Subject: Tracked spider crane for glaziers

Hello,

We build small lifting machines and sell them through dealers to glaziers, steel erectors and hire fleets. They need a tracked spider crane with a vacuum glass lifter, for places that a truck crane can't reach. We expect to build 120 a year. It is a premium product: cost matters, but less than access and safe reach.

Folded, it must pass an opening 900 mm wide and 2.3 m high, and stand on a trailer bed 4.5 m long. With its attachments, but without glass, it may weigh 3,000 kg. It climbs 15 degree ramps, and works indoors on finished floors, without fumes or track marks. Outdoors, one side may stand on a 100 mm kerb.

It must lift 2,400 kg close in. For glazing it needs 300 kg at 7.5 m from the slewing centre, lifting gear included. Panes measure up to 2.4 by 1.6 m and weigh up to 150 kg. They go in upright or flat, with their middle up to 8 m above the ground, in wind up to 10 m/s. Now and then a load has to go in over a parapet or under a balcony, with what the machine carries on board.

One charge should give an hour of pump running, spread over the day. Where a site has a 400 V, 16 A three-phase socket, users want to plug in and carry on.

The crane falls under EN 13000 and the lifter under EN 13155. Dealers' mechanics must be able to grease, adjust and repair it with ordinary tools.

We have a normal crane builder's works for cutting, forming, machining, welding and painting, and regular suppliers of castings, forgings, gears, plastics, rubber, hydraulics and electronics.

Regards

The designer's answer:

**Wide when lifting, narrow in a doorway**

Two lifts govern: 2,400 kg close in, and 300 kg at 7.5 m. The second can't be done from the tracks. Even at their widest they tip 0.53 m from the centre, so the load overturns with 300 × 7.0 = 2,100 kg m, while the whole crane resists with about 2,375 × 0.53 = 1,260. I need legs.

A straight leg long enough would stick far out when folded, so each leg has an arm and a shin with a pinned knee. Swung out 45 degrees, the feet stand 3.65 m apart lengthwise and 3.71 m across. With 300 kg at the full 8.25 m, load and outboard boom overturn with about 2,600 kg m against 3,800, on estimated masses.

The tracks slide on square arms in guide tubes, from 770 to 1,064 mm overall. A fixed narrow gauge would be simpler, but moves the tipping line from 532 to 385 mm while travelling.

**What a leg does to the frame**

With 2,400 kg and the 11 kg hook block at 1.9 m over one corner, and about 240 kg m from the boom itself, that foot takes (2,375 + 2,411)/4 + 4,821/5.2 ≈ 2,120 kg. I rate it at 2,200 kg, or 21.6 kN. The foot is 1.88 m from the lift pin, which makes 41 kN m. An 80 mm cylinder has a 309 mm lever there, so its holding valve sees about 260 bar; the cylinder is rated for 350. At 200 bar it still pushes with 1,690 kg, ample to raise the crane, which puts about 1,200 on a foot even if only two bear.

At the 60 mm swing pin the moment is 21.6 × 2.21 = 48 kN m. The bracket's tongues are 176 mm apart between centres, so each passes on about 270 kN sideways. A 20 mm cross tie joins the two lower shelves, so that this pull goes straight across the frame. The frame is mostly S355 plate, laser-cut, bent where needed and welded. Castings would need patterns for only 120 machines a year.

Each leg lifts on its own and ends in a ball foot with 12 degrees of tilt. A 100 mm kerb asks for about 3.

**A short boom that reaches far**

The pivot is 920 mm behind the slewing centre, so the hook must reach 8.4 m from it. Three sections would each be over 3 m long, and the folded machine would fill the 4.5 m bed. Five sections with 1,475 mm strokes give 8.25 m of radius and fold to about 3.9 m overall.

Each section is a bent trough and a bent lid in 4 mm sheet. They are welded halfway up the sides, close to the neutral axis. Where section 2 leaves section 1, 28 kN m over 237,000 mm³ gives about 120 MPa. Beside the wear pads I estimate up to 590 MPa in the walls, still to be tested. That rules out S355, so the shells are S700MC, welded with matching wire. Even so, 700/590 leaves 1.2 on yield where cranes need about 1.5, so the shells need thicker sheet all along, as the pads slide on it, to stay under about 470 MPa, at some cost in weight. The sections must then be spaced afresh, as an 8 mm chain already runs in the 10 mm between their sides.

One cylinder moves section 2. A second moves section 3, and leaf chains draw out 4 and 5 at the same rate. A cylinder for every section would add weight and hoses at the thin end. I allow 800 kg on a single rope fall. Load and rope together then push section 5 back with about 16 kN, a quarter of what an LH0866 chain bears. Section 4 sees twice that, so it hangs in two chains. The second cylinder moves a third as far as section 5, so it sees three times the force: 47 kN, and about 4 more for the sections' own weight on a steep boom. It gives 57 at 200 bar, which leaves little for friction, so telescoping under that load is to be tested. If it sticks, the cylinder needs a wider bore or the load chart a lower limit. The 2,400 kg lift, on four falls, would push with about 29 kN. For that lift the boom is drawn right in, and sections 4 and 5 stand on steel bars instead. Its two-sheave hook block is bolted to the frame's left side while the searcher is on.

**Luffing, slewing and driving**

Level and fully out, 300 kg at 9.17 m from the pivot makes 27 kN m, and boom and jib about 19 more. The 2,400 kg lift needs about 75 in all. A 100 mm cylinder at 200 bar gives 157 kN × 0.588 m = 92 kN m with the boom level, and 72 at 75 degrees, where the load's lever is short.

A 10 m/s wind on a 4 m² pane gives about 300 N, or 2.5 kN m at full radius. The boom adds less than 1, and I allow 1.5 for ring friction and a slight slope. The slew gearmotor's 1,250 N m becomes about 6.2 kN m through 17 and 88 teeth, after losses. The worst overturning moment on the ring is 47 kN m. Its twelve outer M12 bolts then see 4 × 47/(12 × 0.388) = 40 kN, and 50 in the overload test. Class 10.9 is tightened to about 60, but a torque wrench can leave a fifth less, so this joint is to be worked out and may need more bolts.

Each track motor gives 1,400 N m on a 149 mm radius, 18.8 kN for the pair. A 15 degree ramp asks for about 6 kN plus rolling resistance. Turning at narrow gauge is harder: I estimate 1,150 N m a side, to be tested.

**Oil without an engine**

No fumes means batteries: four 6 V, 420 Ah blocks in series. At 200 bar, 29 l/min would take 9.7 kW. A tandem pump therefore drops one stage at 65 bar. The 5.5 cc stage that is left gives about 13 l/min at 2,400 rpm, which takes 4.4 kW at 200 bar and nearly 5 with pump losses. That is about a fifth over the 4 kW motor's rating, so full pressure is for short spells. Their length must be settled with the motor's maker, or the stage made smaller. A pack on the nose carries a three-phase motor and a second pump for site power.

A rotary joint takes oil and signals up to the column. Hose loops feed the legs and boom, and a spring reel pays out two hoses and five cores to the head. The limiter frees the boom only when all four legs are right out, locked and loaded.

**Holding the glass**

A powered glass manipulator would be convenient, but its weight comes off the 300 kg at the hook. I use a searcher hook pinned to the boom head, and a lifter of about 55 kg whose tilt and rotation are set by hand and pinned. The searcher's tie has four lengths, so that its strut can be let down as the boom rises and the lifter hangs clear.

Each 280 mm pad at 0.6 bar holds 3.7 kN. Two circuits each feed one diagonal pair. With friction of 0.5 on upright glass, one circuit alone holds 3.7 kN against a 150 kg pane's 1.5. Release needs both hands, and the low-vacuum alarm has its own battery.

For parapets and balconies, a hydraulic jib rides beside the boom and pins to the head in the searcher's place.

**Building and servicing it**

The ring's seats are milled after the frame and column are welded. The main pins are 42CrMo4, held by keeper forks, and the main pivots run in greased bronze bushes. Five covers are vacuum-formed ASA, which needs only cheap moulds; the other hoods are bent sheet.

The frame is fitted with slew drive and ring, power, valves, hoods and hook block, then tracks, legs and column. The boom is nested on the bench with its winch, pinned on and given its jib; searcher and lifter come last. Two plugged holes in the column's disc let a socket reach every inner ring bolt in turn. The pad screws at the mouths and the extension chains are adjusted from outside; the shims under the tail pads are reached only with the sections drawn apart.

**Check against the brief**

- Opening: height met, 2.08 m. Width is 778 mm over the steel. Left loose, the leg hoses would bulge to about 894 mm, so ties through the brackets hold them to about 870. To be tested, with the legs swung in and out.
- Trailer bed: met, about 3.9 m with the searcher on.
- Mass: met, about 2,440 kg with the lifter and the hook block. The drawn pieces add up to some 135 kg more, still inside 3,000. That leaves about 425 kg for the changes named here, of which each extra millimetre of boom sheet takes about 70.
- 2,400 kg: to be tested. The worst foot has only about 4 % in hand, with the hook block counted. The 25 % overload test brings it to (2,375 + 3,014)/4 + 5,970/5.2 ≈ 2,500 kg, so legs, frame and ring bolts must be worked out for that plus the thicker boom and the 135 kg above, which may add weight.
- 300 kg at 7.5 m: missed as drawn. Reach and luffing force are there, but the walls at the pads have 1.2 on yield and need about 1.5. Their thickness and the sections' new spacing are to be worked out; then stability and those walls are to be tested.
- Panes: grip met for 150 kg on one circuit; the lifter's frame is to be tested. Upright glass leans about 10 degrees, as the eye sits 125 mm out from it, and must be pushed plumb by hand. Tilting a held pane safely is missed: the tilt has no damper, so two people or a support must hold the pane while it is reset. If they slip, it swings down on them, so a damper between fork and hanger must slow it; its force is to be worked out, and it adds weight.
- Glass at 8 m: met for upright panes, about 9 m with the boom at 60 degrees. A flat pane at 8 m comes within centimetres of the boom, even with its 1.6 m way along it, so that is to be tested. The crane's kit therefore needs a one-metre chain sling, with a self-locking hook for the lifter's eye, to let it hang clear of a boom at about 62 degrees. On paper that leaves some 0.25 m, and less if the boom goes steeper, so it must be tried with a swinging dummy pane.
- Wind: met for slewing, with about 5 of 6.2 kN m. The push on a raised pane must still go into the sums for stability and the boom's side load.
- Ramp: met on driving force; stability on the slope is to be tested.
- Kerb: met, with 3 of the foot's 12 degrees.
- Floors: met, with no fumes and non-marking belts. A fully loaded 150 mm foot presses with 1.2 MPa, so finished floors need spreader boards.
- Parapets and balconies: missed as drawn. The jib is on board, but it lifts on a single fall, and the two-sheave block doesn't fit that. The kit needs a self-locking hook for the rope's thimble, good for 800 kg; then the jib's load chart is to be tested.
- One hour of pumping: to be tested. 420 Ah at 200 A is two hours on paper, and less at that current.
- Site power: met, as the 4 kW motor draws about 8 A from a 16 A inlet, but at about 60 % of the speed, as that motor turns at 1,450 rpm and not 2,400.
- EN 13000 and EN 13155: missed as drawn, for the boom's walls and the undamped tilt. Once both are put right, the rest is to be tested.
- Service with ordinary tools: met for greasing the main pivots, pad screws, extension chains and ring bolts; the tail pads take far more work. The retraction chains' lock nuts sit inside the boom, at the tails of sections 4 and 5, so a key's way to them is to be worked out.
- Cost: not costed; the parts must be priced for 120 a year before release.

The thicker boom sheet with its new spacing, the tilt damper, the sling, the hook for a single fall and whatever the legs, frame and ring bolts turn out to need are not yet in the model that follows. All of them hold up its release, and until the sling has been tried, no flat pane should go up high.

design.py (build123d, millimetres) builds the pieces and their assembly, and ends with product, the parts list, where each made piece names the folder of its shop programs. Part 1 of 7:

FILE: design.py
"""Tracked spider crane, 2,400 kg, with stowed jib, searcher hook and a four-pad vacuum glass lifter.

Heights are above the underside of the tracks, x points forward. Plates are drawn flat on XY, turned pieces along Z.
"""
import functools
import math
from contextlib import contextmanager

from build123d import *


def polar(centre, radius, angle):
    return centre[0] + radius * math.cos(math.radians(angle)), centre[1] + radius * math.sin(math.radians(angle))


def turned(point, angle, shift=(0, 0)):
    return polar(shift, math.hypot(*point), angle + heading((0, 0), point))


def heading(a, b):
    return math.degrees(math.atan2(b[1] - a[1], b[0] - a[0]))


# ---------------------------------------------------------------- pose
SLEW, LUFF = -50, 4.9
LEG_SWING, LEG_LIFT, KNEE_ANGLE = 45, 19, -70.5  # one lift angle for all four legs on a level floor
FIRST_OUT, OTHERS_OUT = 1380, 485  # section 2; each of sections 3 to 5
HOOK_TURN, LIFTER_LEAN = 29, 10

# ---------------------------------------------------------------- pins, bushes, screws
PIN_PLAY, HOLE_PLAY, SLIP = 0.08, 0.2, 0.4  # off the pin; on a cut pin hole, whose fork is welded on a dummy pin; round a boss or tube that is welded in
LOCK_PLAY, BUSH_PRESS = 0.5, 0.04  # on the hole of a pin that is set by hand; s6 in H7
SEAT_PLAY = 0.02  # g6, in a ball bearing whose outer ring turns
KEEPER = {20: (15, 4, 17, 32, 6), 30: (22, 5, 24, 45, 6), 40: (32, 5, 30, 55, 8), 60: (50, 6, 42, 70, 10)}  # across the pin's flats, plate, radius, bolt distance, bolt
PIN_TIP, NIPPLE, GREASE_WAY, GREASE_OUTLET = 4, (10, 1, 8), 9, 4  # nipple DIN 71412: thread, pitch, depth
SENSOR = (18, 1)  # thread of an IEC 60947-5-2 proximity switch
KEEPER_BOLT_LENGTH = {20: 10, 30: 12, 40: 16, 60: 20}
BUSH_OD = {20: 23, 30: 34, 40: 44, 60: 65}  # ISO 4379, thin series, as long as their bore
BUSH_FLANGE = {20: (26, 1.5), 30: (38, 2), 40: (48, 2), 60: (70, 2.5)}
# Screws are class 8.8, those of the slewing ring 10.9; all that have no lock nut go in with medium thread-locker. 42CrMo4 is bought quenched and tempered.
CLEAR = {3: 3.4, 4: 4.5, 5: 5.5, 6: 6.6, 8: 9, 10: 11, 12: 13.5, 16: 17.5, 20: 22}
PITCH = {3: 0.5, 4: 0.7, 5: 0.8, 6: 1, 8: 1.25, 10: 1.5, 12: 1.75, 16: 2, 20: 2.5}
HEXAGON = {6: (10, 4, 5.2), 8: (13, 5.3, 6.8), 10: (16, 6.4, 8.4), 12: (18, 7.5, 10.8), 16: (24, 10, 14.8), 20: (30, 12.5, 18)}  # flats, head, nut
SOCKET = {3: (5.5, 2.5), 4: (7, 3), 5: (8.5, 4), 6: (10, 5), 8: (13, 6), 10: (16, 8), 12: (18, 10)}  # head, key
BUTTON = {5: (9.5, 2.75, 3), 6: (10.5, 3.3, 4), 8: (14, 4.4, 5)}  # head, height, key

S355, S235, DC01 = "structural steel S355", "mild steel S235", "steel DC01"
ORANGE, GREY, BLACK, RED = "#e8501e paint", "#70767c paint", "#1e2024 paint", "#b4202a paint"
PALE, ZINC, ORANGE_ASA = "#c4c8cc paint", "zinc steel", "#e8501e plastic"

# ---------------------------------------------------------------- frame
FRAME_HALF, SIDE_T, FLOOR_T, WALL_T = 190, 8, 10, 6
BAY_HALF = FRAME_HALF - SIDE_T
FLOOR_Z, FLOOR_X = 330, (-1130, 1250)
DECK_Z, DECK_T, SHELF_Z, SHELF_T = 645, 20, 495, 20
SWING_AT = (265, 295)
DECK_QUARTER = [(360, 385, 90), (145, 385, 15), (125, 290, 15)]
CONSOLE_X, BATTERY_WALL_X, DECK_WALL_X, MOTOR_WALL_X, FRONT_WALL_X, NOSE_X = -1090, -430, 344, 812, 1420, 1540
DECK_WALL_T, GEARMOTOR_WAY, TRACK_WAYS, TRACK_WAY_D = 12, 165, [(-250, -110), (-250, 110)], 90
CONSOLE_TOP, BATTERY_WALL_TOP, BAY_TOP = 1198, 953, 660
BUMPER_AT, BUMPER_D, BUMPER_WALL, BUMPER_LENGTH = (-1272, 364), 25, 2.5, 430
HOSE_WAYS, HOSE_WAY_D = [(-125, 565), (125, 565)], 80  # in the deck walls (y, z)
CONSOLE_WAYS, BATTERY_WAYS, MOTOR_WAYS, NOSE_WAY = [(-110, 945), (15, 945)], [(-110, 830), (110, 830)], [(-125, 690), (125, 690), (-110, 400)], (0, 550)
LEG_WAYS, LEG_WAY_D = [(-170, 565), (170, 565)], 50  # in the frame's sides (x, z)
FRAME_EARTH, PACK_EARTH, COVER_EARTH = (70, 600), (0, 700), (1590, 100)
WAIST_Y, PLATE_T, PLATE_R, GLAND_AT = 290, 6, 14, (0, 549)
WAIST_PLATE = [(85, 532, 26), (122, 680, 40), (70, 742, 30)]
HOOK_BLOCK_Z, HOOK_BLOCK_T, HOOK_BLOCK_PLATE_T, HOOK_BLOCK_BOLTS = 650, 70, 10, [(-60, 60), (60, 60)]  # stowed on the left of the waist
PANEL_SCREWS = [(-1040, 412), (-760, 412), (-500, 412)]
HOOD_SCREWS = [(420, 645), (760, 645), (880, 645), (1380, 645)]

# ---------------------------------------------------------------- tracks: rubber belt 180 x 72 x 42
BELT_WIDTH, BELT_PITCH, BELT_LINKS, SPROCKET_TEETH = 180, 72, 42, 13
PITCH_R = SPROCKET_TEETH * BELT_PITCH / 2 / math.pi
BELT_IN, BELT_CORE, BELT_OUT, WHEEL_Z = 135, 152, 158, 172
WHEELBASE = (BELT_LINKS - SPROCKET_TEETH) * BELT_PITCH / 2
SPROCKET_X = -390
IDLER_X = SPROCKET_X + WHEELBASE
TRACK_Y, TRACK_STROKE = 442, 147
TRACK_HALF, TRACK_OUTER_T, TRACK_INNER_T, TRACK_TOP = 59, 6, 10, 265
ROLLER_R, ROLLER_XS, HUB_HALF, IDLER_HUB_D = 62, (-135, 115, 365), 51, 80
WHEEL_BEARING, WHEEL_BORE, AXLE_COLLAR = (30, 62, 16), 55, 38  # bearing 6206
ROLLER_Z = WHEEL_Z - BELT_IN + ROLLER_R
SLIDE_Z, SLIDE_SIZE, GUIDE_SIZE, SLIDE_LENGTH = 195, 70, 90, 410
GUIDE_WALL, ARM_PAD_D, ARM_PAD_T, SLIDE_PAD_XS = 6, 48, 3.5, (200, 385)  # pads along each arm, on all four sides
SLIDE_XS = {-1: (-145, 395), 1: (-40, 500)}  # staggered, so that each arm has the frame's whole width
WIDEN_XS, WIDEN_D = {-1: 150, 1: 220}, 50
HUB_D, HUB_BOLT_R, MOTOR_BOLT_R = 140, 86, 68
COVER_AT = (185, 205)
YOKE_X, YOKE_HALF, YOKE_T, YOKE_SPIGOT = IDLER_X - 173, (53.5, 45), 15, 20
JACK_WALL_X, JACK_WALL_T, JACK_STEM = 255, 15, 45  # the tensioner's valve lies behind the cover

# ---------------------------------------------------------------- legs: (along the leg from its swing pin, z)
JAW_GAP, TONGUE_T, THROAT, SWING_PIN = 3, 20, 112, 60
BRACKET_HALF, BRACKET_T, ARM_HALF, ARM_T, SHIN_HALF, SHIN_T, LEG_WEB_T = 60, 12, 52, 6, 46, 5, 5
DOUBLER_T, RAM_KEEPER, ARM_WINDOW_AT, ARM_WINDOW = 10, 250, (1057, 161), 42
KNEE_HALF = ARM_HALF + ARM_T + DOUBLER_T
SWING_SENSOR_R, KNEE_SENSOR_AT, LEG_NODE_AT, LEG_NODE_SCREWS = 102, (1183, 55), (0, 575), 76
LIFT_AT, RAM_BASE = (329, 510), (169, 795)
LIFT_RANGE, KNEE_RANGE = (12, 72), (-70, 36)
SWING_LOCK_R, SWING_LOCK_D, PLUNGER_STROKE, TAIL_HALF = 75, 16, 25, 25
SWING_STOP = (67, TAIL_HALF + SOCKET[12][0] / 2)
RAM_TIP, KNEE_AT, LAMP_AT, SPRING_BASE = (990, 166), (1075, 24), (1112, 240), (433, -75)  # on the arm
KNEE_LOCK_R, KNEE_LOCK_ANGLE, KNEE_LOCK_D, KNEE_STOP_D = 136, 19, 30, 20
SPRING_TIP, SHIN_BACK, SHIN_END, SHIN_END_HALF = (195, 45), 196, (1198, 161), 44  # on the shin
SHIN_KINK, SHIN_RIB_HEIGHT = (300, 88), 80  # the belly's bend, and the rib inside that stands on it
SOLE_ANGLE = -LEG_LIFT - KNEE_ANGLE
SOLE_T, BALL_D, BALL_DROP, FOOT_D, FOOT_HEIGHT, FOOT_SCREW_R = 15, 50, 40, 150, 60, 35
NECK_R, NECK_FILLET = 14, 3
BALL_AT = polar(SHIN_END, SOLE_T + BALL_DROP, SOLE_ANGLE - 90)
LEG_RAM = (92, 80, 45, 640, 590)  # barrel, bore, rod, barrel length, rod length
LEG_BOSS_D, SWING_BOSS_D, LOCK_BOSS_D = 60, 85, 50
RAISE = FOOT_HEIGHT - turned(turned(BALL_AT, KNEE_ANGLE, KNEE_AT), LEG_LIFT, LIFT_AT)[1]

# ---------------------------------------------------------------- slew: inside
MODULE, RING_TEETH, PINION_TEETH, PINION_FACE, BACKLASH = 5, 88, 17, 50, 0.4
PINION_X, PINION_Z = MODULE * (RING_TEETH + PINION_TEETH) / 2, 658
RING_HEIGHT, RING_STEP, RING_BORE, RACE_R, INNER_BOLT_R, OUTER_BOLT_R = 60, 10, 260, 173, 148, 194
INNER_BOLTS, OUTER_BOLTS = 18, 12
SEAT_DEPTH, PILOT_PLAY, SPIGOT_HEIGHT, HEAD_GROOVE = 2, 0.3, 3, 32  # seats and pilots of the ring are milled after welding
SEAT_Z = DECK_Z - SEAT_DEPTH
DISC_Z = SEAT_Z + RING_HEIGHT + RING_STEP
SOCKET_WAYS, SOCKET_WAY_D = [polar((0, 0), INNER_BOLT_R, a) for a in (135, 225)], 30  # slewing brings each inner bolt under one of them
PINION_BORE, SPLINE = 32, (8, 38, 6)  # ISO 14 8 x 32 x 38: splines, outside, width
PINION_GUARD_X, PINION_GUARD_HALF, PINION_GUARD_SCREWS = (220, 335), 84, [(270, -106), (270, 106)]
SLEW_MOTOR_BOLTS = [polar((PINION_X, 0), 68, a) for a in (-105, -35, 35, 105)]  # all clear of the ring
SWIVEL_D, SWIVEL_BOLT_R, ROTOR_BOLTS = 110, 72, [(0, -45), (0, 45)]

# ---------------------------------------------------------------- power, valves and electrics
VALVE_PITCH = 38
BATTERY, BATTERY_X = (302, 181, 425), -757  # L16 block
CLAMP_RODS = [(BATTERY_X + i * 316, 0) for i in (-1, 1)]
CLAMP_ROD, CLAMP_T = 465, 8
TANK_X, TANK_HALF, TANK_TOP, TANK_T, TANK_LID_T = (405, 765), 170, 620, 3, 8
TANK_BOLTS = [(x, y) for x in (TANK_X[0] - 25, TANK_X[1] + 25) for y in (-40, 40)]
LEG_VALVES_AT, FILTER_AT, FILLER_AT = (585, 55), (470, -110), (700, -110)
TANK_BOTTOM, SUCTION_AT, DRAIN_AT = FLOOR_Z + 10, (-110, 400), (700, 0)
TANK_BOSS, TANK_PORT = (40, 30), (27, 2)  # outside, length; port ISO 9974 M27 x 2
PUMP_MOTOR_X, PUMP_MOTOR_AXIS, PUMP_MOTOR_FEET = 1130, 112, (140, 190)  # feet of IEC 60072 frame 112
TRACK_VALVES_AT, CONTROLLER_AT, RECEIVER_AT, STOP_BOARD_AT = (-86, 810), (0, 540), (100, 860), (100, 710)  # on the console wall (y, z)
MOTOR_DRIVER_AT, CONTACTOR_AT, CHARGER_AT = (0, 780), (0, 620), (0, 720)
BOARD_SIZE, BOARD_HOLES, BOARD_T, BOARD_POST = (120, 70), (110, 60), 1.6, 10
BOARD_PLUGS = [(x, y) for y in (-27, 27) for x in (-37.5, -12.5, 12.5, 37.5)]
BOARD_HOOD_SCREWS, CONTROL_FUSE_AT = [(STOP_BOARD_AT[0] + y, 778) for y in (-50, 50)], (135, 950)
DASH_LINE, DASH_T, DASH_BOLTS = [(CONSOLE_X, 1165), (CONSOLE_X, 1110), (-1215, 1015)], 3, [(-120, 1145), (120, 1145)]
DASH_HALF = 170
DISPLAY_Y, STOP_BUTTON_Y, MASTER_SWITCH_Y, PANEL_HOLE = -65, 60, 130, 22  # IEC 60947-5-1 mounting hole
RESET_AT, SOUNDER_AT = (-95, -42), (-30, -42)

# ---------------------------------------------------------------- hoods
HOOD_T, PAN_T, PAN_DEPTH, PAN_EDGE, RIM_GAP, WASHER_T = 2, 3, 24, 14, 0.5, 1.6
HOOD_HALF = FRAME_HALF + HOOD_T + 1
HOOD_LINE = [(-380, 955), (-720, 955), (-765, 1045), (-870, 1140), (-985, 1200), (-1145, 1200), (-1285, 1062), (-1285, 640), (-1240, 395)]
HOOD_TOP_SCREWS = [(x + 30, y) for x in (CONSOLE_X, BATTERY_WALL_X) for y in (-100, 100)]
STAY = 16
UPPER_STAYS, LOWER_STAY = [(CONSOLE_X + WALL_T + STAY / 2, 1000), (BATTERY_WALL_X + WALL_T + STAY / 2, 908)], (CONSOLE_X - STAY / 2, 420)
CREASE_AT, CREASE_R, CREASE_DEPTH = (-800, 480), 497, 3
WAIST_DEPTH, WAIST_POSTS, LEVEL_SENSOR_AT = 70, [(-60, 690), (60, 690)], (0, 600)
VALVE_HOOD, MOTOR_HOOD, SHOULDER = (322, 805, 915), (825, 1432, 945), 55  # from x, to x, top
LID_X, LID_SCREWS = 490, [(x, y) for x in (-142, 142) for y in (-100, 100)]
PACK_X, PACK_HALF, PACK_Z = (1552, 1850), 170, (370, 900)
PACK_T, PACK_MOTOR_Z, PACK_SCREWS = 10, 730, [(1605, 430), (1605, 860)]
MAINS_INLET_AT, MAINS_CONTACTOR_AT = (-72, 830), (70, 830)
PACK_BOLTS = [(y, z) for y in (-130, 130) for z in (500, 600)]

# ---------------------------------------------------------------- column: (forward of the slew axis, z)
DISC_R, DISC_T, CHEEK_HALF, CHEEK_T = 215, 22, 128, 12
COLUMN_Z = DISC_Z + DISC_T
PIVOT, LUFF_BASE, LUFF_RANGE = (-920, 1603), (-490, 1120), (0, 75)
LUFF_RAM = (116, 100, 60, 960, 1010)
HORN_BOLTS, CHEEK_WAYS = [(-855, 1352), (-750, 1232)], [(-20, 805), (-270, 1100)]
CRANE_VALVES_AT, GUARD_POSTS, GUARD_STAND = (-60, 955), [(-195, 1010), (90, 990)], 80
COVER_LINE = [(118, 748, 22), (198, 748, 22), (198, 1090, 40), (122, 1208, 40), (-360, 1283, 24), (-408, 1195, 22), (55, 1118, 30), (118, 1045, 30)]
COVER_DEPTH, COVER_POSTS = 40, [(158, 800), (105, 1145), (-330, 1230)]

# ---------------------------------------------------------------- boom: (along it from the pivot, z), sections 1 to 5 drawn in
BOOM_STEEL = "high-strength steel S700MC, EN 10149-2"  # troughs, lids and collars are cut from this, and welded with matching wire
BOOM_T, BOOM_R, PAD_T, PAD_PLAY = 4, 10, 8, 0.25
SIDE_STEP, TOP_STEP, KEEL_STEP = 14, 22.5, 13
CHAMFER_STEP = SIDE_STEP + KEEL_STEP - (BOOM_T + PAD_T + PAD_PLAY) * math.sqrt(2)
HALF, TOP, KEEL, CHAMFER = ({n: first + (n - 1) * step for n in range(1, 6)} for first, step in ((110, -SIDE_STEP), (255, -TOP_STEP), (-70, KEEL_STEP), (75, -CHAMFER_STEP)))
SEAM = {n: round((TOP[n] + KEEL[n] + CHAMFER[n]) / 2) for n in TOP}  # lid and trough are welded along the middle of each side
TAIL, MOUTH = {n: 15 + 85 * n for n in range(1, 6)}, {1: 2300, 2: 2400, 3: 2510, 4: 2625, 5: 2740}
OUT = {1: 0, **{n: FIRST_OUT + (n - 2) * OTHERS_OUT for n in range(2, 6)}}
STROKE, TAIL_T, COLLAR, COLLAR_T = 1475, 20, 60, 6
PUCK_D, PUCK_SPIGOT, PUCK_CHAMFER, PUCK_X = 36, 18, 1.5, 55  # keel pads at the tail
TOP_PAD, TOP_PAD_SCREWS, SEAT_T, SUNK_HEAD, SUNK_DEPTH = (150, 30), [(-50, 0), (50, 0)], 8, 13.44, 1.5  # over the side walls at the tail
SHIM_T = 2  # under each top pad, chosen from 0 to 4 so that the tail has 0.5 of play at its tightest place
MOUTH_PAD_SCREWS = [(x, y) for x in (-15, 15) for y in (-10, 10)]
PAD_SCREW, PAD_SCREW_PITCH, PAD_SCREW_LENGTH, PAD_SCREW_TIP = 20, 1.5, 34, 5
TELE_RAM, TELE_Z, TELE_BOLTS = (72, 60, 40), {1: 27, 2: 120}, (100, 32)
CHAIN, RETURN_CHAIN = (28, 12), (16, 8)  # width and plate height of the leaf chains: ISO 4347 LH0866 out, LL0666 in
STRANDS, CHAIN_DROP = {3: (-17, 17), 4: (0,)}, 14  # y of the chains on a section's pulley, and their depth under its lid's top; the pair carries sections 4 and 5
PULLEY_R, PULLEY_HALF, PULLEY_PIN = {3: 45, 4: 70}, {3: 35, 4: 18.5}, {3: 30, 4: 20}
PULLEY_AT = {n: (x, PULLEY_R[n] - CHAIN_DROP) for n, x in ((3, 50), (4, 65))}
LUG_HALF, LUG_T = {2: 37.5, 3: 37.5, 4: 20.5}, 8
LUG_LENGTH = {1: 100, 2: 100, 3: 100, 4: 90}  # the top pad screws stand behind this much of each lid; those of section 4 stay ahead of the twin pulley
ANCHOR_AT = {n: (x, PULLEY_AT[n + 1][1] + PULLEY_R[n + 1] - TOP_STEP) for n, x in ((2, 10), (3, 35))}  # the bridges' rear faces in the lugs, level with the top of the next pulley
BRIDGE_T, BRIDGE_HEIGHT, ANCHOR_FREE, COMB = 25, 36, 10, 28  # thread is left free for take-up
LID_DOUBLER_T, LID_STRAP = 12, (700, 8)
TAIL_ANCHOR_Z, TAIL_TAB = 7, (20, 17.5)  # over the lid
BOOM_STOP_D, BOOM_STOP_INSET = 20, 12
RETURN_R, RETURN_AT = 28, {3: (-1, 63), 4: (1, 73)}  # retraction pulleys: side and height
RETURN_X, RETURN_PIN, RETURN_GAP, RETURN_LUG_T, RETURN_SCREWS = 32, 16, 24, 8, [(-20, 0), (0, 0), (20, 0)]
RETURN_END, COMB_SLOT, COMB_SLOTS, LINK_PIN = -46, (10, 2.7), (-5.2, 0, 5.2), 3.3
GUIDE_PAD_T = 8
BOOM_BOSS_D, BOOM_BOSS_HALF = 80, CHEEK_HALF - BUSH_FLANGE[40][1] - 0.5
REAR_CHEEK_T, LUFF_LUG_T, LUFF_TIP = 8, 10, (1466, -166)
WINCH_AT, WINCH_BOLTS, WINCH_PLATE_BOLTS = (-158, 271), [(-20, 265), (-95, 130)], [(45, 195), (62, 92)]
REEL_AT, REEL_R, REEL_BOLTS = (872, -130), 222, [(-40, 0), (40, 0), (0, -45)]
LENGTH_REEL_AT, BOOM_VALVE_AT, LINE_GUIDE_AT = (1213, -15), (455, 95), {1: (1295, 205), 3: (MOUTH[3] - 28, TOP[3] - 30)}
JUNCTION_AT, PARK_SOCKET_AT = (290, 110), (1950, -10)  # on the left side
HEAD_T, UPPER_SHEAVE, LOWER_SHEAVE, STRUT_FOOT, HEAD_SOCKET_AT = 10, (2800, 281), (2812, -106), (2832, 18), (2690, 205)
SHEAVE_R, SHEAVE_WIDTH, SHEAVE_BEARING = 70, 30, (30, 62, 24)  # 20 rope diameters; bearing 3206
LOWER_SHEAVE_Y, DEAD_END, GUARD_R, GUARD_D = 22, (2707, -52), 85, 12
HEAD_GUARDS = [polar(UPPER_SHEAVE, GUARD_R, 102), polar(LOWER_SHEAVE, GUARD_R, 0), polar(LOWER_SHEAVE, GUARD_R, -90)]

# ---------------------------------------------------------------- stowed jib, in the boom's frame
JIB_Y, JIB_Z, JIB_HALF, JIB_DEPTH, JIB_T = 212, 265, 40, 130, 6
JIB_OUTER, JIB_INNER, JIB_STROKE, JIB_LUFF = (900, 2320), (745, 2250), 1000, 55
JIB_SHEAVE, JIB_ROD_AT, JIB_BARREL_AT, KNUCKLE = (662, 305), (865, 398), (2255, 398), (2365, 286)
JIB_RAM_BASE, JIB_RAM_TIP, CRADLES = (1800, 150), (2400, 130), (1100, 1650)
JIB_SLIDE_HALF, JIB_SLIDE_DEPTH, JIB_MOUTH_PAD, JIB_MOUTH_SCREWS = 30, 110, (60, 40, 5), [(-15, 0), (15, 0)]
SLIDE_PAD_T = 5.5
JIB_GUARDS = [polar(JIB_SHEAVE, GUARD_R, a) for a in (82, 190)]
ADAPTER_TOP = (2640, 290)  # turned end for end, the adapter's two holes lie on the head's upper pin and on that of the searcher's foot
ADAPTER_FOOT = (ADAPTER_TOP[0] + UPPER_SHEAVE[0] - STRUT_FOOT[0], ADAPTER_TOP[1] - UPPER_SHEAVE[1] + STRUT_FOOT[1])

# ---------------------------------------------------------------- searcher hook, on section 5
TIE_END, STRUT_END, HOOK_AT, STRUT_HALF, SEARCHER_T = (3154, 382), (3195, 365), (3270, 332), 25, 8
SETTING_PIN_X, SETTING_PIN_D, SEARCHER_SETTINGS, STRUT_SENSOR_X = 324, 16, (0, 19, 38, 57), 160  # the strut is let down by about the boom's angle
HANDLE_LINE, HANDLE_R, HANDLE_D = [(0, 0, 0), (0, 0, 50), (120, 0, 50), (120, 0, 0)], 20, 8
HOOK_RING, HOOK_WIRE, HOOK_DROP = 33, 11, 108

# ---------------------------------------------------------------- vacuum lifter: x right, y up, z away from the glass
PANE = (2400, 1670, 10)
PAD_D, PAD_R, PAD_BOSS = 280, 636, 35
SOCKET_SIZE, SOCKET_R, PAD_ARM_SIZE, PAD_ARM_R, ARM_BOLT_R = 50, (40, 335), 40, (200, 665), 255
TRAY_Z, TRAY_T, CASE_DEPTH = 86, 6, 90
CASE_HALF, CASE_WAIST, CASE_END, CASE_END_HALF, END_WALL_T, OUTLET_D = 150, 118, 280, 105, 5, 14
CASE_POSTS = [(-126, 170), (126, 170), (-88, 260), (88, 260)]
RAIL_D, RAIL_WALL, RAIL_R, RAIL_QUARTER = 16, 2, 48, [(310, 130), (110, 320)]
SWIVEL_Z, INDEX_Z, INDEX_R, INDEX_D = (88.2, 150), 92, 72, 10
TILT_AT, EYE_AT, TILT_LOCK_R, TILT_STOP_R, HANGER_RISE = (0, 188), (485, 125), 62, 36, 17  # (y, z)
HANGER_HALF, HANGER_T, FORK_HALF, FORK_T, EYE_D = 19, 5, 26, 6, 26
LIFTER_BATTERY, LIFTER_BATTERY_AT, VACUUM_PUMP_AT, VACUUM_BOARD_AT, CHECK_VALVES = (101, 90, 70), (0, 171.5), (0, 247), (0, -238), [(-62, -165), (62, -165)]
GAUGES, LIFTER_SWITCH_AT, RELEASE_AT, BATTERY_GAUGE_AT = [(0, -172), (0, -226)], (-62, -225), (62, -225), (-60, -145)
END_DEVICE_Z, ALARM_AT, ALARM_SCREWS, ALARM_WAY, ALARM_WAY_D = 72, (0, -195), 80, (0, -138), 18


# ================================================================ sketch and feature helpers
X, Y, Z = Vector(1, 0, 0), Vector(0, 1, 0), Vector(0, 0, 1)
ABOVE, BELOW = (Align.CENTER, Align.CENTER, Align.MIN), (Align.CENTER, Align.CENTER, Align.MAX)
PIECES, MAKERS, THREADS = {}, {}, []


def piece(name, **entry):
    """Enters a piece in the parts list; a bought one takes the threads that its function cuts."""
    def enter(function):
        @functools.cache
        def build():
            THREADS.clear()
            shape = function()
            if THREADS:
                entry["threads"] = list(THREADS)
            return shape
        title = name or function.__name__[5:].replace("_", " ").capitalize()
        PIECES[title], MAKERS[title] = entry, build
        if "bought" not in entry:
            entry["folder"] = title.lower().replace(" ", "_")
        return build
    return enter


def made(material, finish, **more):
    return piece(None, material=material, finish=finish, **more)


def bought(what, finish, kg, **more):
    return piece(None, bought=what, finish=finish, grams=round(kg * 1000), **more)


def ring_of(count, radius, start=0, centre=(0, 0)):
    return [polar(centre, radius, start + 360 * k / count) for k in range(count)]


def four(centre, dx, dy):
    return [(centre[0] + i * dx / 2, centre[1] + j * dy / 2) for i in (-1, 1) for j in (-1, 1)]


def two(centre, dx, dy=0):
    return [(centre[0] + i * dx / 2, centre[1] + i * dy / 2) for i in (-1, 1)]


def both_ways(half):
    """A half outline on the +x side, completed by its mirror image."""
    return [*half, *[(-p[0], *p[1:]) for p in reversed(half)]]


def outline(points):
    """A face through corners (x, y) or (x, y, radius)."""
    corners, edges = [], []
    for before, here, after in zip([points[-1], *points], points, [*points[1:], points[0]]):
        p = Vector(*here[:2])
        u, v = (Vector(*before[:2]) - p).normalized(), (Vector(*after[:2]) - p).normalized()
        radius, half = here[2] if len(here) > 2 else 0, math.radians(u.get_angle(v)) / 2
        run = radius / math.tan(half)
        corners.append((p + u * run, p + (u + v).normalized() * (radius / math.sin(half) - radius) if radius else None, p + v * run))
    for (start, middle, end), following in zip(corners, [*corners[1:], corners[0]]):
        if middle is not None:
            edges.append(Edge.make_three_point_arc(start, middle, end))
        if (following[0] - end).length > 1e-6:
            edges.append(Edge.make_line(end, following[0]))
    face = Face(Wire(edges))
    return face if face.normal_at().Z > 0 else -face


def box(x0, x1, y0, y1, radius=0):
    return outline([(x0, y0, radius), (x1, y0, radius), (x1, y1, radius), (x0, y1, radius)])


def offset_line(points, by, closed=False):
    """The polyline moved to its left."""
    moved = []
    for k, p in enumerate(points):
        ways = [heading(a, b) for a, b, there in ((points[k - 1], p, closed or k > 0), (p, points[(k + 1) % len(points)], closed or k < len(points) - 1)) if there]
        bend = (ways[-1] - ways[0] + 180) % 360 - 180
        moved.append((*polar(p, by / math.cos(math.radians(bend / 2)), ways[0] + bend / 2 + 90), bend))
    return moved


def bent(points, thickness, radius):
    """The section of a strip bent along a polyline; the metal lies to its left, radius is the inside one."""
    left = offset_line(points, thickness)
    near = [(*p[:2], (radius + thickness * (q[2] > 0)) * bool(q[2])) for p, q in zip(points, left)]
    far = [(*q[:2], (radius + thickness * (q[2] < 0)) * bool(q[2])) for q in left]
    return outline(near + far[::-1])


def inset(points, by):
    """A closed, counter-clockwise outline made smaller all round."""
    return [(x, y, p[2] - math.copysign(by, bend)) for p, (x, y, bend) in zip(points, offset_line(points, by, True))]


def holes(diameter, *spots):
    with Locations(*spots):
        Circle(diameter / 2, mode=Mode.SUBTRACT)


def slots(length, width, angle, *spots):
    with Locations(*spots):
        SlotOverall(length, width, rotation=angle, mode=Mode.SUBTRACT)


def pin_holes(diameter, centre, angle):
    """The hole of a pin, and the tapped hole of its keeper."""
    holes(diameter + HOLE_PLAY, centre)
    holes(KEEPER[diameter][4], polar(centre, KEEPER[diameter][3], angle))


def facing(point, way, x_way=None):
    """A place whose z axis points that way."""
    return Location(Plane(origin=point, x_dir=x_way, z_dir=way))


def upright(y, thickness, x=0):
    """The place of a plate that stands in the XZ plane, from y to y + thickness."""
    return Pos(x, y + thickness, 0) * Rot(90, 0, 0)


def on_side(side, inner, thickness):
    return upright(inner if side > 0 else -inner - thickness, thickness)


def across(x):
    """The place of a plate whose outline is (y, z), from x on."""
    return Plane.YZ.offset(x).location


def raised(point, angle):
    """A place at (x, z), with its x axis raised by the angle."""
    return Pos(point[0], 0, point[1]) * Rot(0, -angle, 0)


def xz(point, y=0):
    return point[0], y, point[1]


def block(x0, x1, y0, y1, z0, z1, radius=0, mode=Mode.ADD):
    extrude(Plane.XY.offset(z0) * box(x0, x1, y0, y1, radius), amount=z1 - z0, dir=Z, mode=mode)


def round_bar(diameter, start, way, length, mode=Mode.ADD):
    with Locations(facing(start, way)):
        Cylinder(diameter / 2, length, align=ABOVE, mode=mode)


def bore(diameter, start, way, depth):
    round_bar(diameter, start, way, depth, Mode.SUBTRACT)


def tapped(size, pitch, start, way, length, male=False):
    return {"male": male, "d": size, "pitch": pitch, "from": list(start), "to": list(Vector(start) + way * length)}


def thread(size, start, way, length, male=False, pitch=None):
    """A tapped hole or a threaded stud, plain at its major diameter."""
    round_bar(size, start, way, length, Mode.ADD if male else Mode.SUBTRACT)
    THREADS.append(tapped(size, pitch or PITCH[size], start, way, length, male))


def about_z(profile, mode=Mode.ADD):
    """Revolves (radius, z) corners."""
    revolve(Plane.XZ * outline(profile), Axis.Z, mode=mode)


def about_x(profile):
    """Revolves (x, radius) corners."""
    revolve(outline(profile), Axis.X)


def mounting_foot(spots, size, thickness, margin=12):
    xs, ys = zip(*spots)
    block(min(xs) - margin, max(xs) + margin, min(ys) - margin, max(ys) + margin, 0, thickness, margin / 2)
    for spot in spots:
        bore(CLEAR[size], (*spot, 0), Z, thickness)


# ================================================================ families of pieces
def strip(points, thickness, radius, width):
    """A strip bent in the XZ plane, centred on y = 0."""
    with BuildPart() as part:
        extrude(Plane.XZ * bent(points, thickness, radius), amount=width / 2, both=True)
    return part.part


def sleeve(outside, inside, length):
    with BuildPart() as part:
        Cylinder(outside / 2, length, align=ABOVE)
        Hole(inside / 2)
        chamfer(part.edges().filter_by(GeomType.CIRCLE), 0.6)
    return part.part


def box_tube(width, height, wall, length):
    with BuildPart() as part:
        with BuildSketch(Plane.YZ):
            RectangleRounded(width, height, 2 * wall)
            RectangleRounded(width - 2 * wall, height - 2 * wall, wall, mode=Mode.SUBTRACT)
        extrude(amount=length)
    return part.part


def pivot_pin(diameter, grip, play=PIN_PLAY, outlet=None):
    """z = 0 is the face that the keeper lies on, in two flats; the far end has a lead-in, and a grease way to an outlet that far in."""
    r, plate, end = (diameter - play) / 2, KEEPER[diameter][1] + 0.2, -grip - PIN_TIP
    with BuildPart() as part:
        about_z([(0, end), (r - 1.5, end), (r, end + 3), (r, plate + 4), (r - 1, plate + 5), (0, plate + 5)])
        with Locations(*[(0, side * (KEEPER[diameter][0] + diameter) / 2, -0.1) for side in (-1, 1)]):
            Box(diameter, diameter, plate, align=ABOVE, mode=Mode.SUBTRACT)
        if outlet:
            bore(NIPPLE[0], (0, 0, end), Z, NIPPLE[2])
            bore(GREASE_WAY, (0, 0, end), Z, outlet + GREASE_OUTLET)
            bore(GREASE_OUTLET, (0, 0, end + outlet), -X, r)
    return part.part


def nipple_thread(grip):
    return [tapped(*NIPPLE[:2], (0, 0, -grip - PIN_TIP), Z, NIPPLE[2])]


def keeper(diameter):
    flats, plate, radius, reach, bolt_size = KEEPER[diameter]
    half, corner = (flats + SLIP) / 2, (diameter - flats) / 2
    with BuildPart() as part:
        with BuildSketch():
            add(outline([(-radius + 6, -radius, 5), (8, -radius, 20), (reach + 11, -8, 8), (reach + 11, 8, 8), (8, radius, 20), (-radius + 6, radius, 5)]))
            add(box(-2 * radius, diameter / 2 + SLIP, -half, half, corner), mode=Mode.SUBTRACT)
            holes(CLEAR[bolt_size], (reach, 0))
        extrude(amount=plate)
    return part.part


def puck(height, diameter=PUCK_D):
    """A round wear pad; its spigot, under z = 0, is pressed into a wall."""
    r = PUCK_SPIGOT / 2 + 0.04
    with BuildPart() as part:
        about_z([(0, -BOOM_T), (r - 0.5, -BOOM_T), (r, 0.8 - BOOM_T), (r, 0), (diameter / 2, 0), (diameter / 2, height - PUCK_CHAMFER), (diameter / 2 - PUCK_CHAMFER, height), (0, height)])
    return part.part


def tube_sides(width, height, x):
    """A place on each side of a box tube, facing out."""
    return [facing((x, y * width / 2, z * height / 2), (0, y, z), X) for y, z in ((1, 0), (0, 1), (-1, 0), (0, -1))]


def bearing_ring(inside, outside, width):
    with BuildPart() as part:
        Cylinder(outside / 2, width)
        Hole(inside / 2)
    return part.part


def bush(diameter, flanged=True):
    """Its mouth, or the underside of its flange, is z = 0."""
    flange, thickness = BUSH_FLANGE[diameter]
    with BuildPart() as part:
        Cylinder((BUSH_OD[diameter] + BUSH_PRESS) / 2, diameter - thickness * flanged, align=BELOW)
        if flanged:
            Cylinder(flange / 2, thickness, align=ABOVE)
        Hole(diameter / 2)
    return part.part


def lock_pin(diameter, grip):
    with BuildPart() as part:
        r = (diameter - PIN_PLAY) / 2
        about_z([(0, -grip - 10), (r - 2, -grip - 10), (r, -grip - 6), (r, 0), (r + 5, 0), (r + 5, 5), (r - 1, 7), (r - 1, 14), (r + 7, 18), (r + 7, 26, 4), (0, 26)])
    return part.part


def ram_barrel(outside, inside, rod, start, end):
    """Along x, closed at start, with its gland at end."""
    about_x([(start, 0), (start, outside / 2 - 4), (start + 4, outside / 2), (end - 2, outside / 2), (end, outside / 2 - 2), (end, rod / 2 + 0.05),
             (end - 40, rod / 2 + 0.05), (end - 40, inside / 2), (start + 30, inside / 2), (start + 30, 0)])


def ram_rod(inside, rod, tip, length):
    """Along -x from tip, with the piston at its end."""
    about_x([(tip, 0), (tip, rod / 2), (45 - length, rod / 2), (45 - length, inside / 2 - 0.05), (-length, inside / 2 - 0.05), (-length, 0)])


def ram_eye(pin, width):
    round_bar(pin + 26, (0, -width / 2, 0), Y, width)
    bore(pin, (0, -width / 2, 0), Y, width)


def valve_bank(sections, spots, levers=False):
    """Sections side by side along x, each with a coil at both ends."""
    with BuildPart() as part:
        mounting_foot(spots, 8, 8)
        half = sections * VALVE_PITCH / 2
        block(-half - 14, half + 14, -42, 42, 8, 58, 4)
        for k in range(sections):
            x = -half + (k + 0.5) * VALVE_PITCH
            block(x - 17, x + 17, -46, 46, 8, 64, 3)
            round_bar(32, (x, -100, 36), Y, 200)
            for y in (-22, 22):
                round_bar(18, (x, y, 64), Z, 8)
            if levers:
                round_bar(8, (x, 0, 64), Z, 60)
                round_bar(20, (x, 0, 116), Z, 22)
    return part.part


def sealed_box(length, width, height, spots, size, ribs=0):
    """An electrical unit on a foot, with a keyed socket on its -y side."""
    with BuildPart() as part:
        mounting_foot(spots, size, 4, 8)
        block(-length / 2, length / 2, -width / 2, width / 2, 0, height - 8 * bool(ribs), 6)
        for k in range(ribs):
            x = (k - (ribs - 1) / 2) * (length - 24) / ribs
            block(x - 2, x + 2, 6 - width / 2, width / 2 - 6, height - 8, height)
        block(-16, 16, -width / 2 - 12, 0, 6, min(height - 10, 26), 3)
    return part.part


def standard(name, norm):
    """Enters a standard part the first time that it is asked for."""
    def enter(function):
        if name not in PIECES:
            piece(name, bought=norm)(function)
        return name
    return enter


def bolt(size, length):
    @standard(f"Bolt M{size}x{length}", f"ISO4017 M{size}x{length}")
    def name():
        with BuildPart() as part:
            with BuildSketch():
                RegularPolygon(HEXAGON[size][0] / 2, 6, major_radius=False)
            extrude(amount=HEXAGON[size][1])
            Cylinder(size / 2, length, align=BELOW)
        return part.part
    return name


def cap_screw(size, length):
    @standard(f"Cap screw M{size}x{length}", f"ISO4762 M{size}x{length}")
    def name():
        with BuildPart() as part:
            Cylinder(SOCKET[size][0] / 2, size, align=ABOVE)
            Cylinder(size / 2, length, align=BELOW)
            with BuildSketch(Plane.XY.offset(size)):
                RegularPolygon(SOCKET[size][1] / 2, 6, major_radius=False)
            extrude(amount=-0.55 * size, mode=Mode.SUBTRACT)
        return part.part
    return name


def button_screw(size, length):
    @standard(f"Button screw M{size}x{length}", f"ISO7380 M{size}x{length}")
    def name():
        head, height, key = BUTTON[size]
        with BuildPart() as part:
            about_z([(0, -length), (size / 2, -length), (size / 2, 0), (head / 2, 0), (head / 2, 0.3 * height), (0.7 * key, height), (0, height)])
            with BuildSketch(Plane.XY.offset(height)):
                RegularPolygon(key / 2, 6, major_radius=False)
            extrude(amount=-0.6 * height, mode=Mode.SUBTRACT)
        return part.part
    return name


def nut(size):
    @standard(f"Nut M{size}", f"ISO4032 M{size}")
    def name():
        with BuildPart() as part:
            with BuildSketch():
                RegularPolygon(HEXAGON[size][0] / 2, 6, major_radius=False)
                holes(size, (0, 0))
            extrude(amount=HEXAGON[size][2])
        return part.part
    return name


@piece(None, bought="ISO7040 M10")
def make_lock_nut():
    with BuildPart() as part:
        with BuildSketch():
            RegularPolygon(HEXAGON[10][0] / 2, 6, major_radius=False)
        extrude(amount=HEXAGON[10][2])
        Cylinder(HEXAGON[10][0] / 2 - 0.5, HEXAGON[10][2] + 3, align=ABOVE)
        Hole(5)
    return part.part


@made(S235, ZINC)
def make_keeper_20():
    return keeper(20)


@made(S235, ZINC)
def make_keeper_30():
    return keeper(30)


@made(S235, ZINC)
def make_keeper_40():
    return keeper(40)


@made(S235, ZINC)
def make_keeper_60():
    return keeper(60)


@bought("bronze bush ISO 4379 30 x 34 x 30", "bronze", 0.053, material="phosphor bronze")
def make_bush_30():
    return bush(30, flanged=False)


@bought("flanged bronze bush ISO 4379 20 x 23 x 20", "bronze", 0.02, material="phosphor bronze")
def make_flanged_bush_20():
    return bush(20)


@bought("flanged bronze bush ISO 4379 30 x 34 x 30", "bronze", 0.057, material="phosphor bronze")
def make_flanged_bush_30():
    return bush(30)


@bought("flanged bronze bush ISO 4379 40 x 44 x 40", "bronze", 0.1, material="phosphor bronze")
def make_flanged_bush_40():
    return bush(40)


@bought("flanged bronze bush ISO 4379 60 x 65 x 60", "bronze", 0.27, material="phosphor bronze")
def make_flanged_bush_60():
    return bush(60)


@bought("grease nipple DIN 71412 A M10 x 1", ZINC, 0.008)
def make_grease_nipple():
    with BuildPart() as part:
        with BuildSketch():
            RegularPolygon(5.5, 6, major_radius=False)
        extrude(amount=4)
        about_z([(0, 4), (3.5, 4), (2.5, 8), (3.25, 10), (2, 12.5), (0, 12.5)])
        thread(NIPPLE[0], (0, 0, 0), -Z, 5.5, male=True, pitch=NIPPLE[1])
    return part.part


@bought("inductive proximity switch M18 x 1, flush, 8 mm range, 24 V 0.2 W, IP67", "nickel", 0.04)
def make_proximity_switch():  # z = 0 is the face that senses
    with BuildPart() as part:
        thread(SENSOR[0], (0, 0, 0), Z, 26, male=True, pitch=SENSOR[1])
        with BuildSketch(Plane.XY.offset(26)):
            RegularPolygon(6.5, 6, major_radius=False)
        extrude(amount=6)
    return part.part


@bought("lock nut M18 x 1, supplied with the switch", "nickel", 0.006)
def make_switch_nut():
    with BuildPart() as part:
        with BuildSketch():
            RegularPolygon(12, 6, major_radius=False)
        extrude(amount=4)
        thread(SENSOR[0], (0, 0, 0), Z, 4, pitch=SENSOR[1])
    return part.part


@made("PA6", "#e8e0c8 plastic")
def make_slide_pad():  # faced to leave 0.5 of play in its own tube
    return puck(SLIDE_PAD_T)


def hose_bush(hole, wall):
    """A ribbed plastic bush that keeps hoses and cables off a cut edge; the underside of its flange is z = 0."""
    name = f"Hose bush {hole}x{wall}"
    if name not in PIECES:
        @piece(name, bought=f"ribbed push-in bush for a hole of {hole} in a wall of {wall}", finish="black plastic", grams=max(round(hole * (wall + 4) / 130), 1))
        def make_hose_bush():
            r = hole / 2 + BUSH_PRESS
            with BuildPart() as part:
                about_z([(r - 2, -wall), (r - 0.5, -wall), (r, 0.8 - wall), (r, 0), (r + 3, 0), (r + 3, 2), (r - 2, 2, 1.5)])
            return part.part
    return name


# ================================================================ frame
def swing_corners():
    """Each leg's swing pin, and the way that the leg points when it is set up."""
    return [((i * SWING_AT[0], j * SWING_AT[1]), heading((0, 0), (i * math.cos(math.radians(LEG_SWING)), j * math.sin(math.radians(LEG_SWING)))), i * j)
            for i, j in ((1, -1), (-1, -1), (-1, 1), (1, 1))]


def swing_stops(centre, angle, hand):
    return [turned((-SWING_STOP[0], -hand * SWING_STOP[1]), angle, centre), turned((-SWING_STOP[0], hand * SWING_STOP[1]), angle - hand * LEG_SWING, centre)]


@made(S355, GREY)
def make_frame_side():
    deck = DECK_Z - DECK_T
    with BuildPart() as part:
        with BuildSketch():
            add(outline([(-1298, 345, 20), (-1040, 265, 200), (-300, 290, 40), (-215, 135, 30), (565, 135, 30), (650, 305, 40), (1270, 305, 60), (NOSE_X, 465), (NOSE_X, BAY_TOP),
                         (385, BAY_TOP, 10), (385, deck), (-445, deck, 15), (-475, 430, 20), (CONSOLE_X, 430), (CONSOLE_X, 355, 10), (-1215, 355, 30), (-1290, 398, 20)]))
            add(outline([(-90, 345, 15), (110, 345, 15), (110, 385, 15), (65, 430, 15), (-45, 430, 15), (-90, 385, 15)]), mode=Mode.SUBTRACT)
            add(outline([(1300, 375, 10), (1405, 437, 10), (1405, 490, 10), (1300, 490, 10)]), mode=Mode.SUBTRACT)
            slots(150, 50, 0, (-255, 400))
            slots(60, 12, 45, *[(x + 6 * k, 385 + 38 * k) for x in range(640, 1200, 130) for k in range(3)])
            for x in (*SLIDE_XS[-1], *SLIDE_XS[1]):
                add(box(x - (GUIDE_SIZE + SLIP) / 2, x + (GUIDE_SIZE + SLIP) / 2, SLIDE_Z - (GUIDE_SIZE + SLIP) / 2, SLIDE_Z + (GUIDE_SIZE + SLIP) / 2, 2 * GUIDE_WALL), mode=Mode.SUBTRACT)
            holes(WIDEN_D + SLIP, *[(x, SLIDE_Z) for x in WIDEN_XS.values()])
            holes(8, *[p for x in WIDEN_XS.values() for p in two((x, SLIDE_Z), 0, 84)])
            holes(BUMPER_D + SLIP, BUMPER_AT)
            holes(LEG_WAY_D, *LEG_WAYS)
            holes(6, *PANEL_SCREWS, *HOOD_SCREWS)
        extrude(amount=SIDE_T)
    return part.part


@made(S355, GREY)
def make_frame_floor():
    with BuildPart() as part:
        with BuildSketch():
            add(box(*FLOOR_X, -BAY_HALF, BAY_HALF))
            holes(GEARMOTOR_WAY, (PINION_X, 0))  # the slew gearmotor comes up through it
            holes(TRACK_WAY_D, *TRACK_WAYS)
            holes(TANK_BOSS[0] + 20, DRAIN_AT)
            holes(CLEAR[8], *CLAMP_RODS)
            holes(8, *TANK_BOLTS)
            holes(10, *four((PUMP_MOTOR_X, 0), *PUMP_MOTOR_FEET))
        extrude(amount=FLOOR_T)
    return part.part


def swing_sensor(centre, angle):
    """Under the bracket's tail when the leg is swung right out."""
    return polar(centre, -SWING_SENSOR_R, angle)


@made(S355, GREY, threads=[tapped(*SENSOR, (*swing_sensor(centre, angle), 0), Z, DECK_T) for centre, angle, _ in swing_corners()])
def make_deck():
    with BuildPart() as part:
        with BuildSketch():
            add(outline(both_ways([*[(x, -y, r) for x, y, r in reversed(DECK_QUARTER)], *DECK_QUARTER])))
            holes(SWIVEL_D + 2, (0, 0))
            holes(90 + SLIP, (PINION_X, 0))
            holes(CLEAR[12], *SLEW_MOTOR_BOLTS)
            holes(12, *ring_of(INNER_BOLTS, INNER_BOLT_R, 10))
            holes(8, *ring_of(4, SWIVEL_BOLT_R, 45))
            holes(6, *PINION_GUARD_SCREWS)
            for centre, angle, hand in swing_corners():
                holes(SWING_BOSS_D + SLIP, centre)
                holes(SWING_LOCK_D + LOCK_PLAY, *[polar(centre, -SWING_LOCK_R, angle - hand * k * LEG_SWING / 2) for k in range(3)])
                holes(12, *swing_stops(centre, angle, hand))
                holes(SENSOR[0], swing_sensor(centre, angle))
        extrude(amount=DECK_T)
        bore(2 * (RACE_R - 1) + PILOT_PLAY, (0, 0, DECK_T), -Z, SEAT_DEPTH)
    return part.part


@made(S355, GREY)
def make_shelf():
    with BuildPart() as part:
        with BuildSketch():
            add(outline(both_ways([(DECK_QUARTER[0][0], FRAME_HALF), *DECK_QUARTER])))
            holes(SWING_BOSS_D + SLIP, SWING_AT, (-SWING_AT[0], SWING_AT[1]))
        extrude(amount=SHELF_T)
    return part.part


@made(S355, GREY)
def make_cross_tie():  # it joins the two shelves, so that the legs' pull goes straight across the frame
    with BuildPart() as part:
        with BuildSketch():
            add(box(-DECK_WALL_X, DECK_WALL_X, -BAY_HALF, BAY_HALF))
            add(box(-110, 70, -90, 90, 50), mode=Mode.SUBTRACT)
            slots(2 * GEARMOTOR_WAY, GEARMOTOR_WAY, 0, (PINION_X + GEARMOTOR_WAY / 2, 0))
            holes(TRACK_WAY_D, *TRACK_WAYS)
        extrude(amount=SHELF_T)
    return part.part

@made(S355, GREY)
def make_lug_wall():
    half = (DECK_Z - DECK_T - SHELF_Z - SHELF_T) / 2
    with BuildPart() as part:
        extrude(bent([(345, FRAME_HALF), (345, 330), (305, 370), (158, 370)], PLATE_T, PLATE_R), amount=half, both=True)
        extrude(Plane.XZ.offset(-380) * box(180, 272, -36, 36, 8), amount=30, dir=-Y, mode=Mode.SUBTRACT)
    return part.part


SWING_NIPPLE = (-SWING_BOSS_D / 2, 0, (DECK_Z - SHELF_Z) / 2)


@made(S355, GREY, threads=[tapped(*NIPPLE[:2], SWING_NIPPLE, X, (SWING_BOSS_D - BUSH_OD[SWING_PIN]) / 2)])
def make_swing_boss():
    with BuildPart() as part:
        add(sleeve(SWING_BOSS_D, BUSH_OD[SWING_PIN], DECK_Z - SHELF_Z))
        bore(NIPPLE[0], SWING_NIPPLE, X, SWING_BOSS_D / 2)
    return part.part


@made(S355, GREY)
def make_deck_wall():
    with BuildPart() as part:
        with BuildSketch():
            add(box(-BAY_HALF, BAY_HALF, FLOOR_Z, DECK_Z - DECK_T))
            holes(HOSE_WAY_D, *HOSE_WAYS)
        extrude(amount=DECK_WALL_T)
    return part.part


def flanged_wall(top):
    """A wall across the frame, from x = 0, whose top flange carries the rear hood."""
    extrude(Plane.XZ * bent([(44, top), (0, top), (0, FLOOR_Z)], WALL_T, 8), amount=BAY_HALF, both=True)
    for _, y in HOOD_TOP_SCREWS[:2]:
        bore(6, (HOOD_TOP_SCREWS[0][0] - CONSOLE_X, y, top), -Z, WALL_T)


@made(S355, GREY)
def make_console_wall():
    with BuildPart() as part:
        flanged_wall(CONSOLE_TOP)
        for size, spots in ((CLEAR[8], two(TRACK_VALVES_AT, 170)), (6, [*two(CONTROLLER_AT, 230), *two(RECEIVER_AT, 110), *two(CONTROL_FUSE_AT, 64), *BOARD_HOOD_SCREWS, *DASH_BOLTS]), (3, four(STOP_BOARD_AT, *BOARD_HOLES)), (HOSE_WAY_D, CONSOLE_WAYS)):
            for y, z in spots:
                bore(size, (0, y, z), X, WALL_T)
    return part.part


@made(S355, GREY)
def make_battery_wall():
    with BuildPart() as part:
        flanged_wall(BATTERY_WALL_TOP)
        for way in BATTERY_WAYS:
            bore(HOSE_WAY_D, (0, *way), X, WALL_T)
    return part.part


@made(S355, GREY)
def make_motor_wall():
    with BuildPart() as part:
        with BuildSketch():
            add(outline(both_ways([(BAY_HALF, FLOOR_Z), (BAY_HALF, 840, 10), (BAY_HALF - SHOULDER, 895, 10)])))
            holes(HOSE_WAY_D, *MOTOR_WAYS)
            holes(6, *two(MOTOR_DRIVER_AT, 220), *two(CONTACTOR_AT, 100))
        extrude(amount=WALL_T)
    return part.part


@made(S355, GREY)
def make_front_wall():
    with BuildPart() as part:
        with BuildSketch():
            add(outline(both_ways([(BAY_HALF, 415), (BAY_HALF, 840, 10), (BAY_HALF - SHOULDER, 895, 10)])))
            holes(HOSE_WAY_D, NOSE_WAY)
            holes(6, *two(CHARGER_AT, 280), FRAME_EARTH)
        extrude(amount=WALL_T)
    return part.part


@made(S355, GREY)
def make_nose_plate():
    with BuildPart() as part:
        with BuildSketch():
            add(outline(both_ways([(FRAME_HALF, 455, 10), (FRAME_HALF, BAY_TOP + 10, 10), (130, BAY_TOP + 10, 10), (110, BAY_TOP - 20, 10)])))
            holes(CLEAR[10], *PACK_BOLTS)
            holes(HOSE_WAY_D, NOSE_WAY)
        extrude(amount=PACK_X[0] - NOSE_X)
    return part.part


@bought("cable gland M16 x 1.5", "black plastic", 0.01)
def make_cable_gland():
    with BuildPart() as part:
        with BuildSketch():
            RegularPolygon(10, 6, major_radius=False)
        extrude(amount=5)
        about_z([(0, 5), (9.5, 5), (9.5, 20, 5), (0, 20)])
        thread(16, (0, 0, 0), -Z, PLATE_T, male=True, pitch=1.5)
        bore(10, (0, 0, -PLATE_T), Z, 16)
        bore(5.5, (0, 0, 0), Z, 20)
    return part.part


@made(S355, GREY, threads=[tapped(16, 1.5, (*GLAND_AT, 0), Z, PLATE_T)])
def make_waist_plate():
    with BuildPart() as part:
        with BuildSketch():
            add(outline(both_ways(WAIST_PLATE)))
            holes(6, *two(LEVEL_SENSOR_AT, 90), *WAIST_POSTS)
            holes(16, GLAND_AT)
        extrude(amount=PLATE_T)
    return part.part


@made(S355, GREY)
def make_block_plate():  # the hook block is bolted to it while the searcher is on
    with BuildPart() as part:
        with BuildSketch():
            add(box(-80, 80, 610, HOOK_BLOCK_Z + 75, 8))
            holes(12, *[(x, HOOK_BLOCK_Z + z) for x, z in HOOK_BLOCK_BOLTS])
        extrude(amount=HOOK_BLOCK_PLATE_T)
    return part.part


def hood_stay(half):
    with BuildPart() as part:
        Box(STAY, STAY, 2 * half)
        for side in (-1, 1):
            bore(6, (0, 0, side * half), Z * -side, 16)
            bore(5, (0, 0, side * half), Z * -side, 20)
    return part.part


@made(S235, GREY)
def make_upper_stay():
    return hood_stay(HOOD_HALF + PAN_DEPTH - PAN_T)


@made(S235, GREY)
def make_lower_stay():
    return hood_stay(HOOD_HALF + PAN_DEPTH - PAN_T - CREASE_DEPTH)


@made(S355, GREY)
def make_guide_tube():
    return box_tube(GUIDE_SIZE, GUIDE_SIZE, GUIDE_WALL, 2 * FRAME_HALF + 12)


@made(S235, PALE)
def make_bumper():
    with BuildPart() as part:
        with BuildSketch():
            Circle(BUMPER_D / 2)
            holes(BUMPER_D - 2 * BUMPER_WALL, (0, 0))
        extrude(amount=BUMPER_LENGTH / 2, both=True)
    return part.part


@bought("ribbed plug for tube 25 x 2.5", "black plastic", 0.004)
def make_tube_plug():
    ribs = BUMPER_D / 2 - BUMPER_WALL + 0.04
    with BuildPart() as part:
        about_z([(0, -12), (ribs - 1, -12), (ribs, -10), (ribs, 0), (BUMPER_D / 2, 0), (BUMPER_D / 2, 4, 2), (0, 4)])
    return part.part


# ================================================================ tracks: y is measured inward from the middle of the belt
def along_belt(distance):
    """A place on the belt's pitch line, from the top of the sprocket backward; its z points out, and its origin is on the line of the wheels' centres."""
    arc = math.pi * PITCH_R
    for x, start, length, straight in ((0, 0, arc, 0), (0, 180, WHEELBASE, 1), (WHEELBASE, 180, arc, 0), (WHEELBASE, 360, WHEELBASE, -1)):
        if distance <= length + 1e-6:
            return raised((x + straight * distance, 0), start + (0 if straight else math.degrees(distance / PITCH_R)))
        distance -= length


@bought("non-marking rubber track 180 x 72 x 42", "#b9a582 rubber", 32, material="rubber NR")
def make_track_belt():
    between = [along_belt((k + 0.5) * BELT_PITCH) for k in range(BELT_LINKS)]
    tread = outline([(-19, BELT_OUT - 4), (19, BELT_OUT - 4), (12, WHEEL_Z), (-12, WHEEL_Z)])
    horn = outline([(-16, BELT_IN + 2), (16, BELT_IN + 2), (8, BELT_IN - 20), (-8, BELT_IN - 20)])
    with BuildPart() as part:
        with BuildSketch(Plane.XZ):
            with Locations((WHEELBASE / 2, 0)):
                SlotCenterToCenter(WHEELBASE, 2 * BELT_OUT)
                SlotCenterToCenter(WHEELBASE, 2 * BELT_IN, mode=Mode.SUBTRACT)
        extrude(amount=BELT_WIDTH / 2, both=True)
        add([Solid.extrude(Plane.XZ.offset(-y) * tread, Y * width).moved(place) for k, place in enumerate(between)
             for y, width in ((-BELT_WIDTH / 2, 62 + 34 * (k % 2)), (34 * (k % 2) - 6, 96 - 34 * (k % 2)))])
        add([Solid.extrude(Plane.XZ.offset(-y) * horn, Y * 16).moved(place) for place in between for y in (-30, 14)])
        with BuildSketch(Plane.XZ):
            with Locations((WHEELBASE / 2, 0)):
                SlotCenterToCenter(WHEELBASE, 2 * BELT_CORE)
        extrude(amount=12, both=True, mode=Mode.SUBTRACT)
    return part.part


def track_plate_holes():
    holes(CLEAR[12], *[(x, ROLLER_Z) for x in ROLLER_XS])
    slots(50, CLEAR[12], 0, (IDLER_X, WHEEL_Z))


@made(S355, BLACK)
def make_track_outer_plate():
    with BuildPart() as part:
        with BuildSketch():
            add(outline([(-235, 72, 20), (IDLER_X - 40, 72, 40), (IDLER_X + 60, 140, 30), (IDLER_X + 60, 215, 30), (IDLER_X - 10, TRACK_TOP, 30), (-275, TRACK_TOP, 10), (-275, 120, 20)]))
            track_plate_holes()
            slots(120, 54, 0, COVER_AT)
            holes(6, *two(COVER_AT, 156))
        extrude(amount=TRACK_OUTER_T)
    return part.part
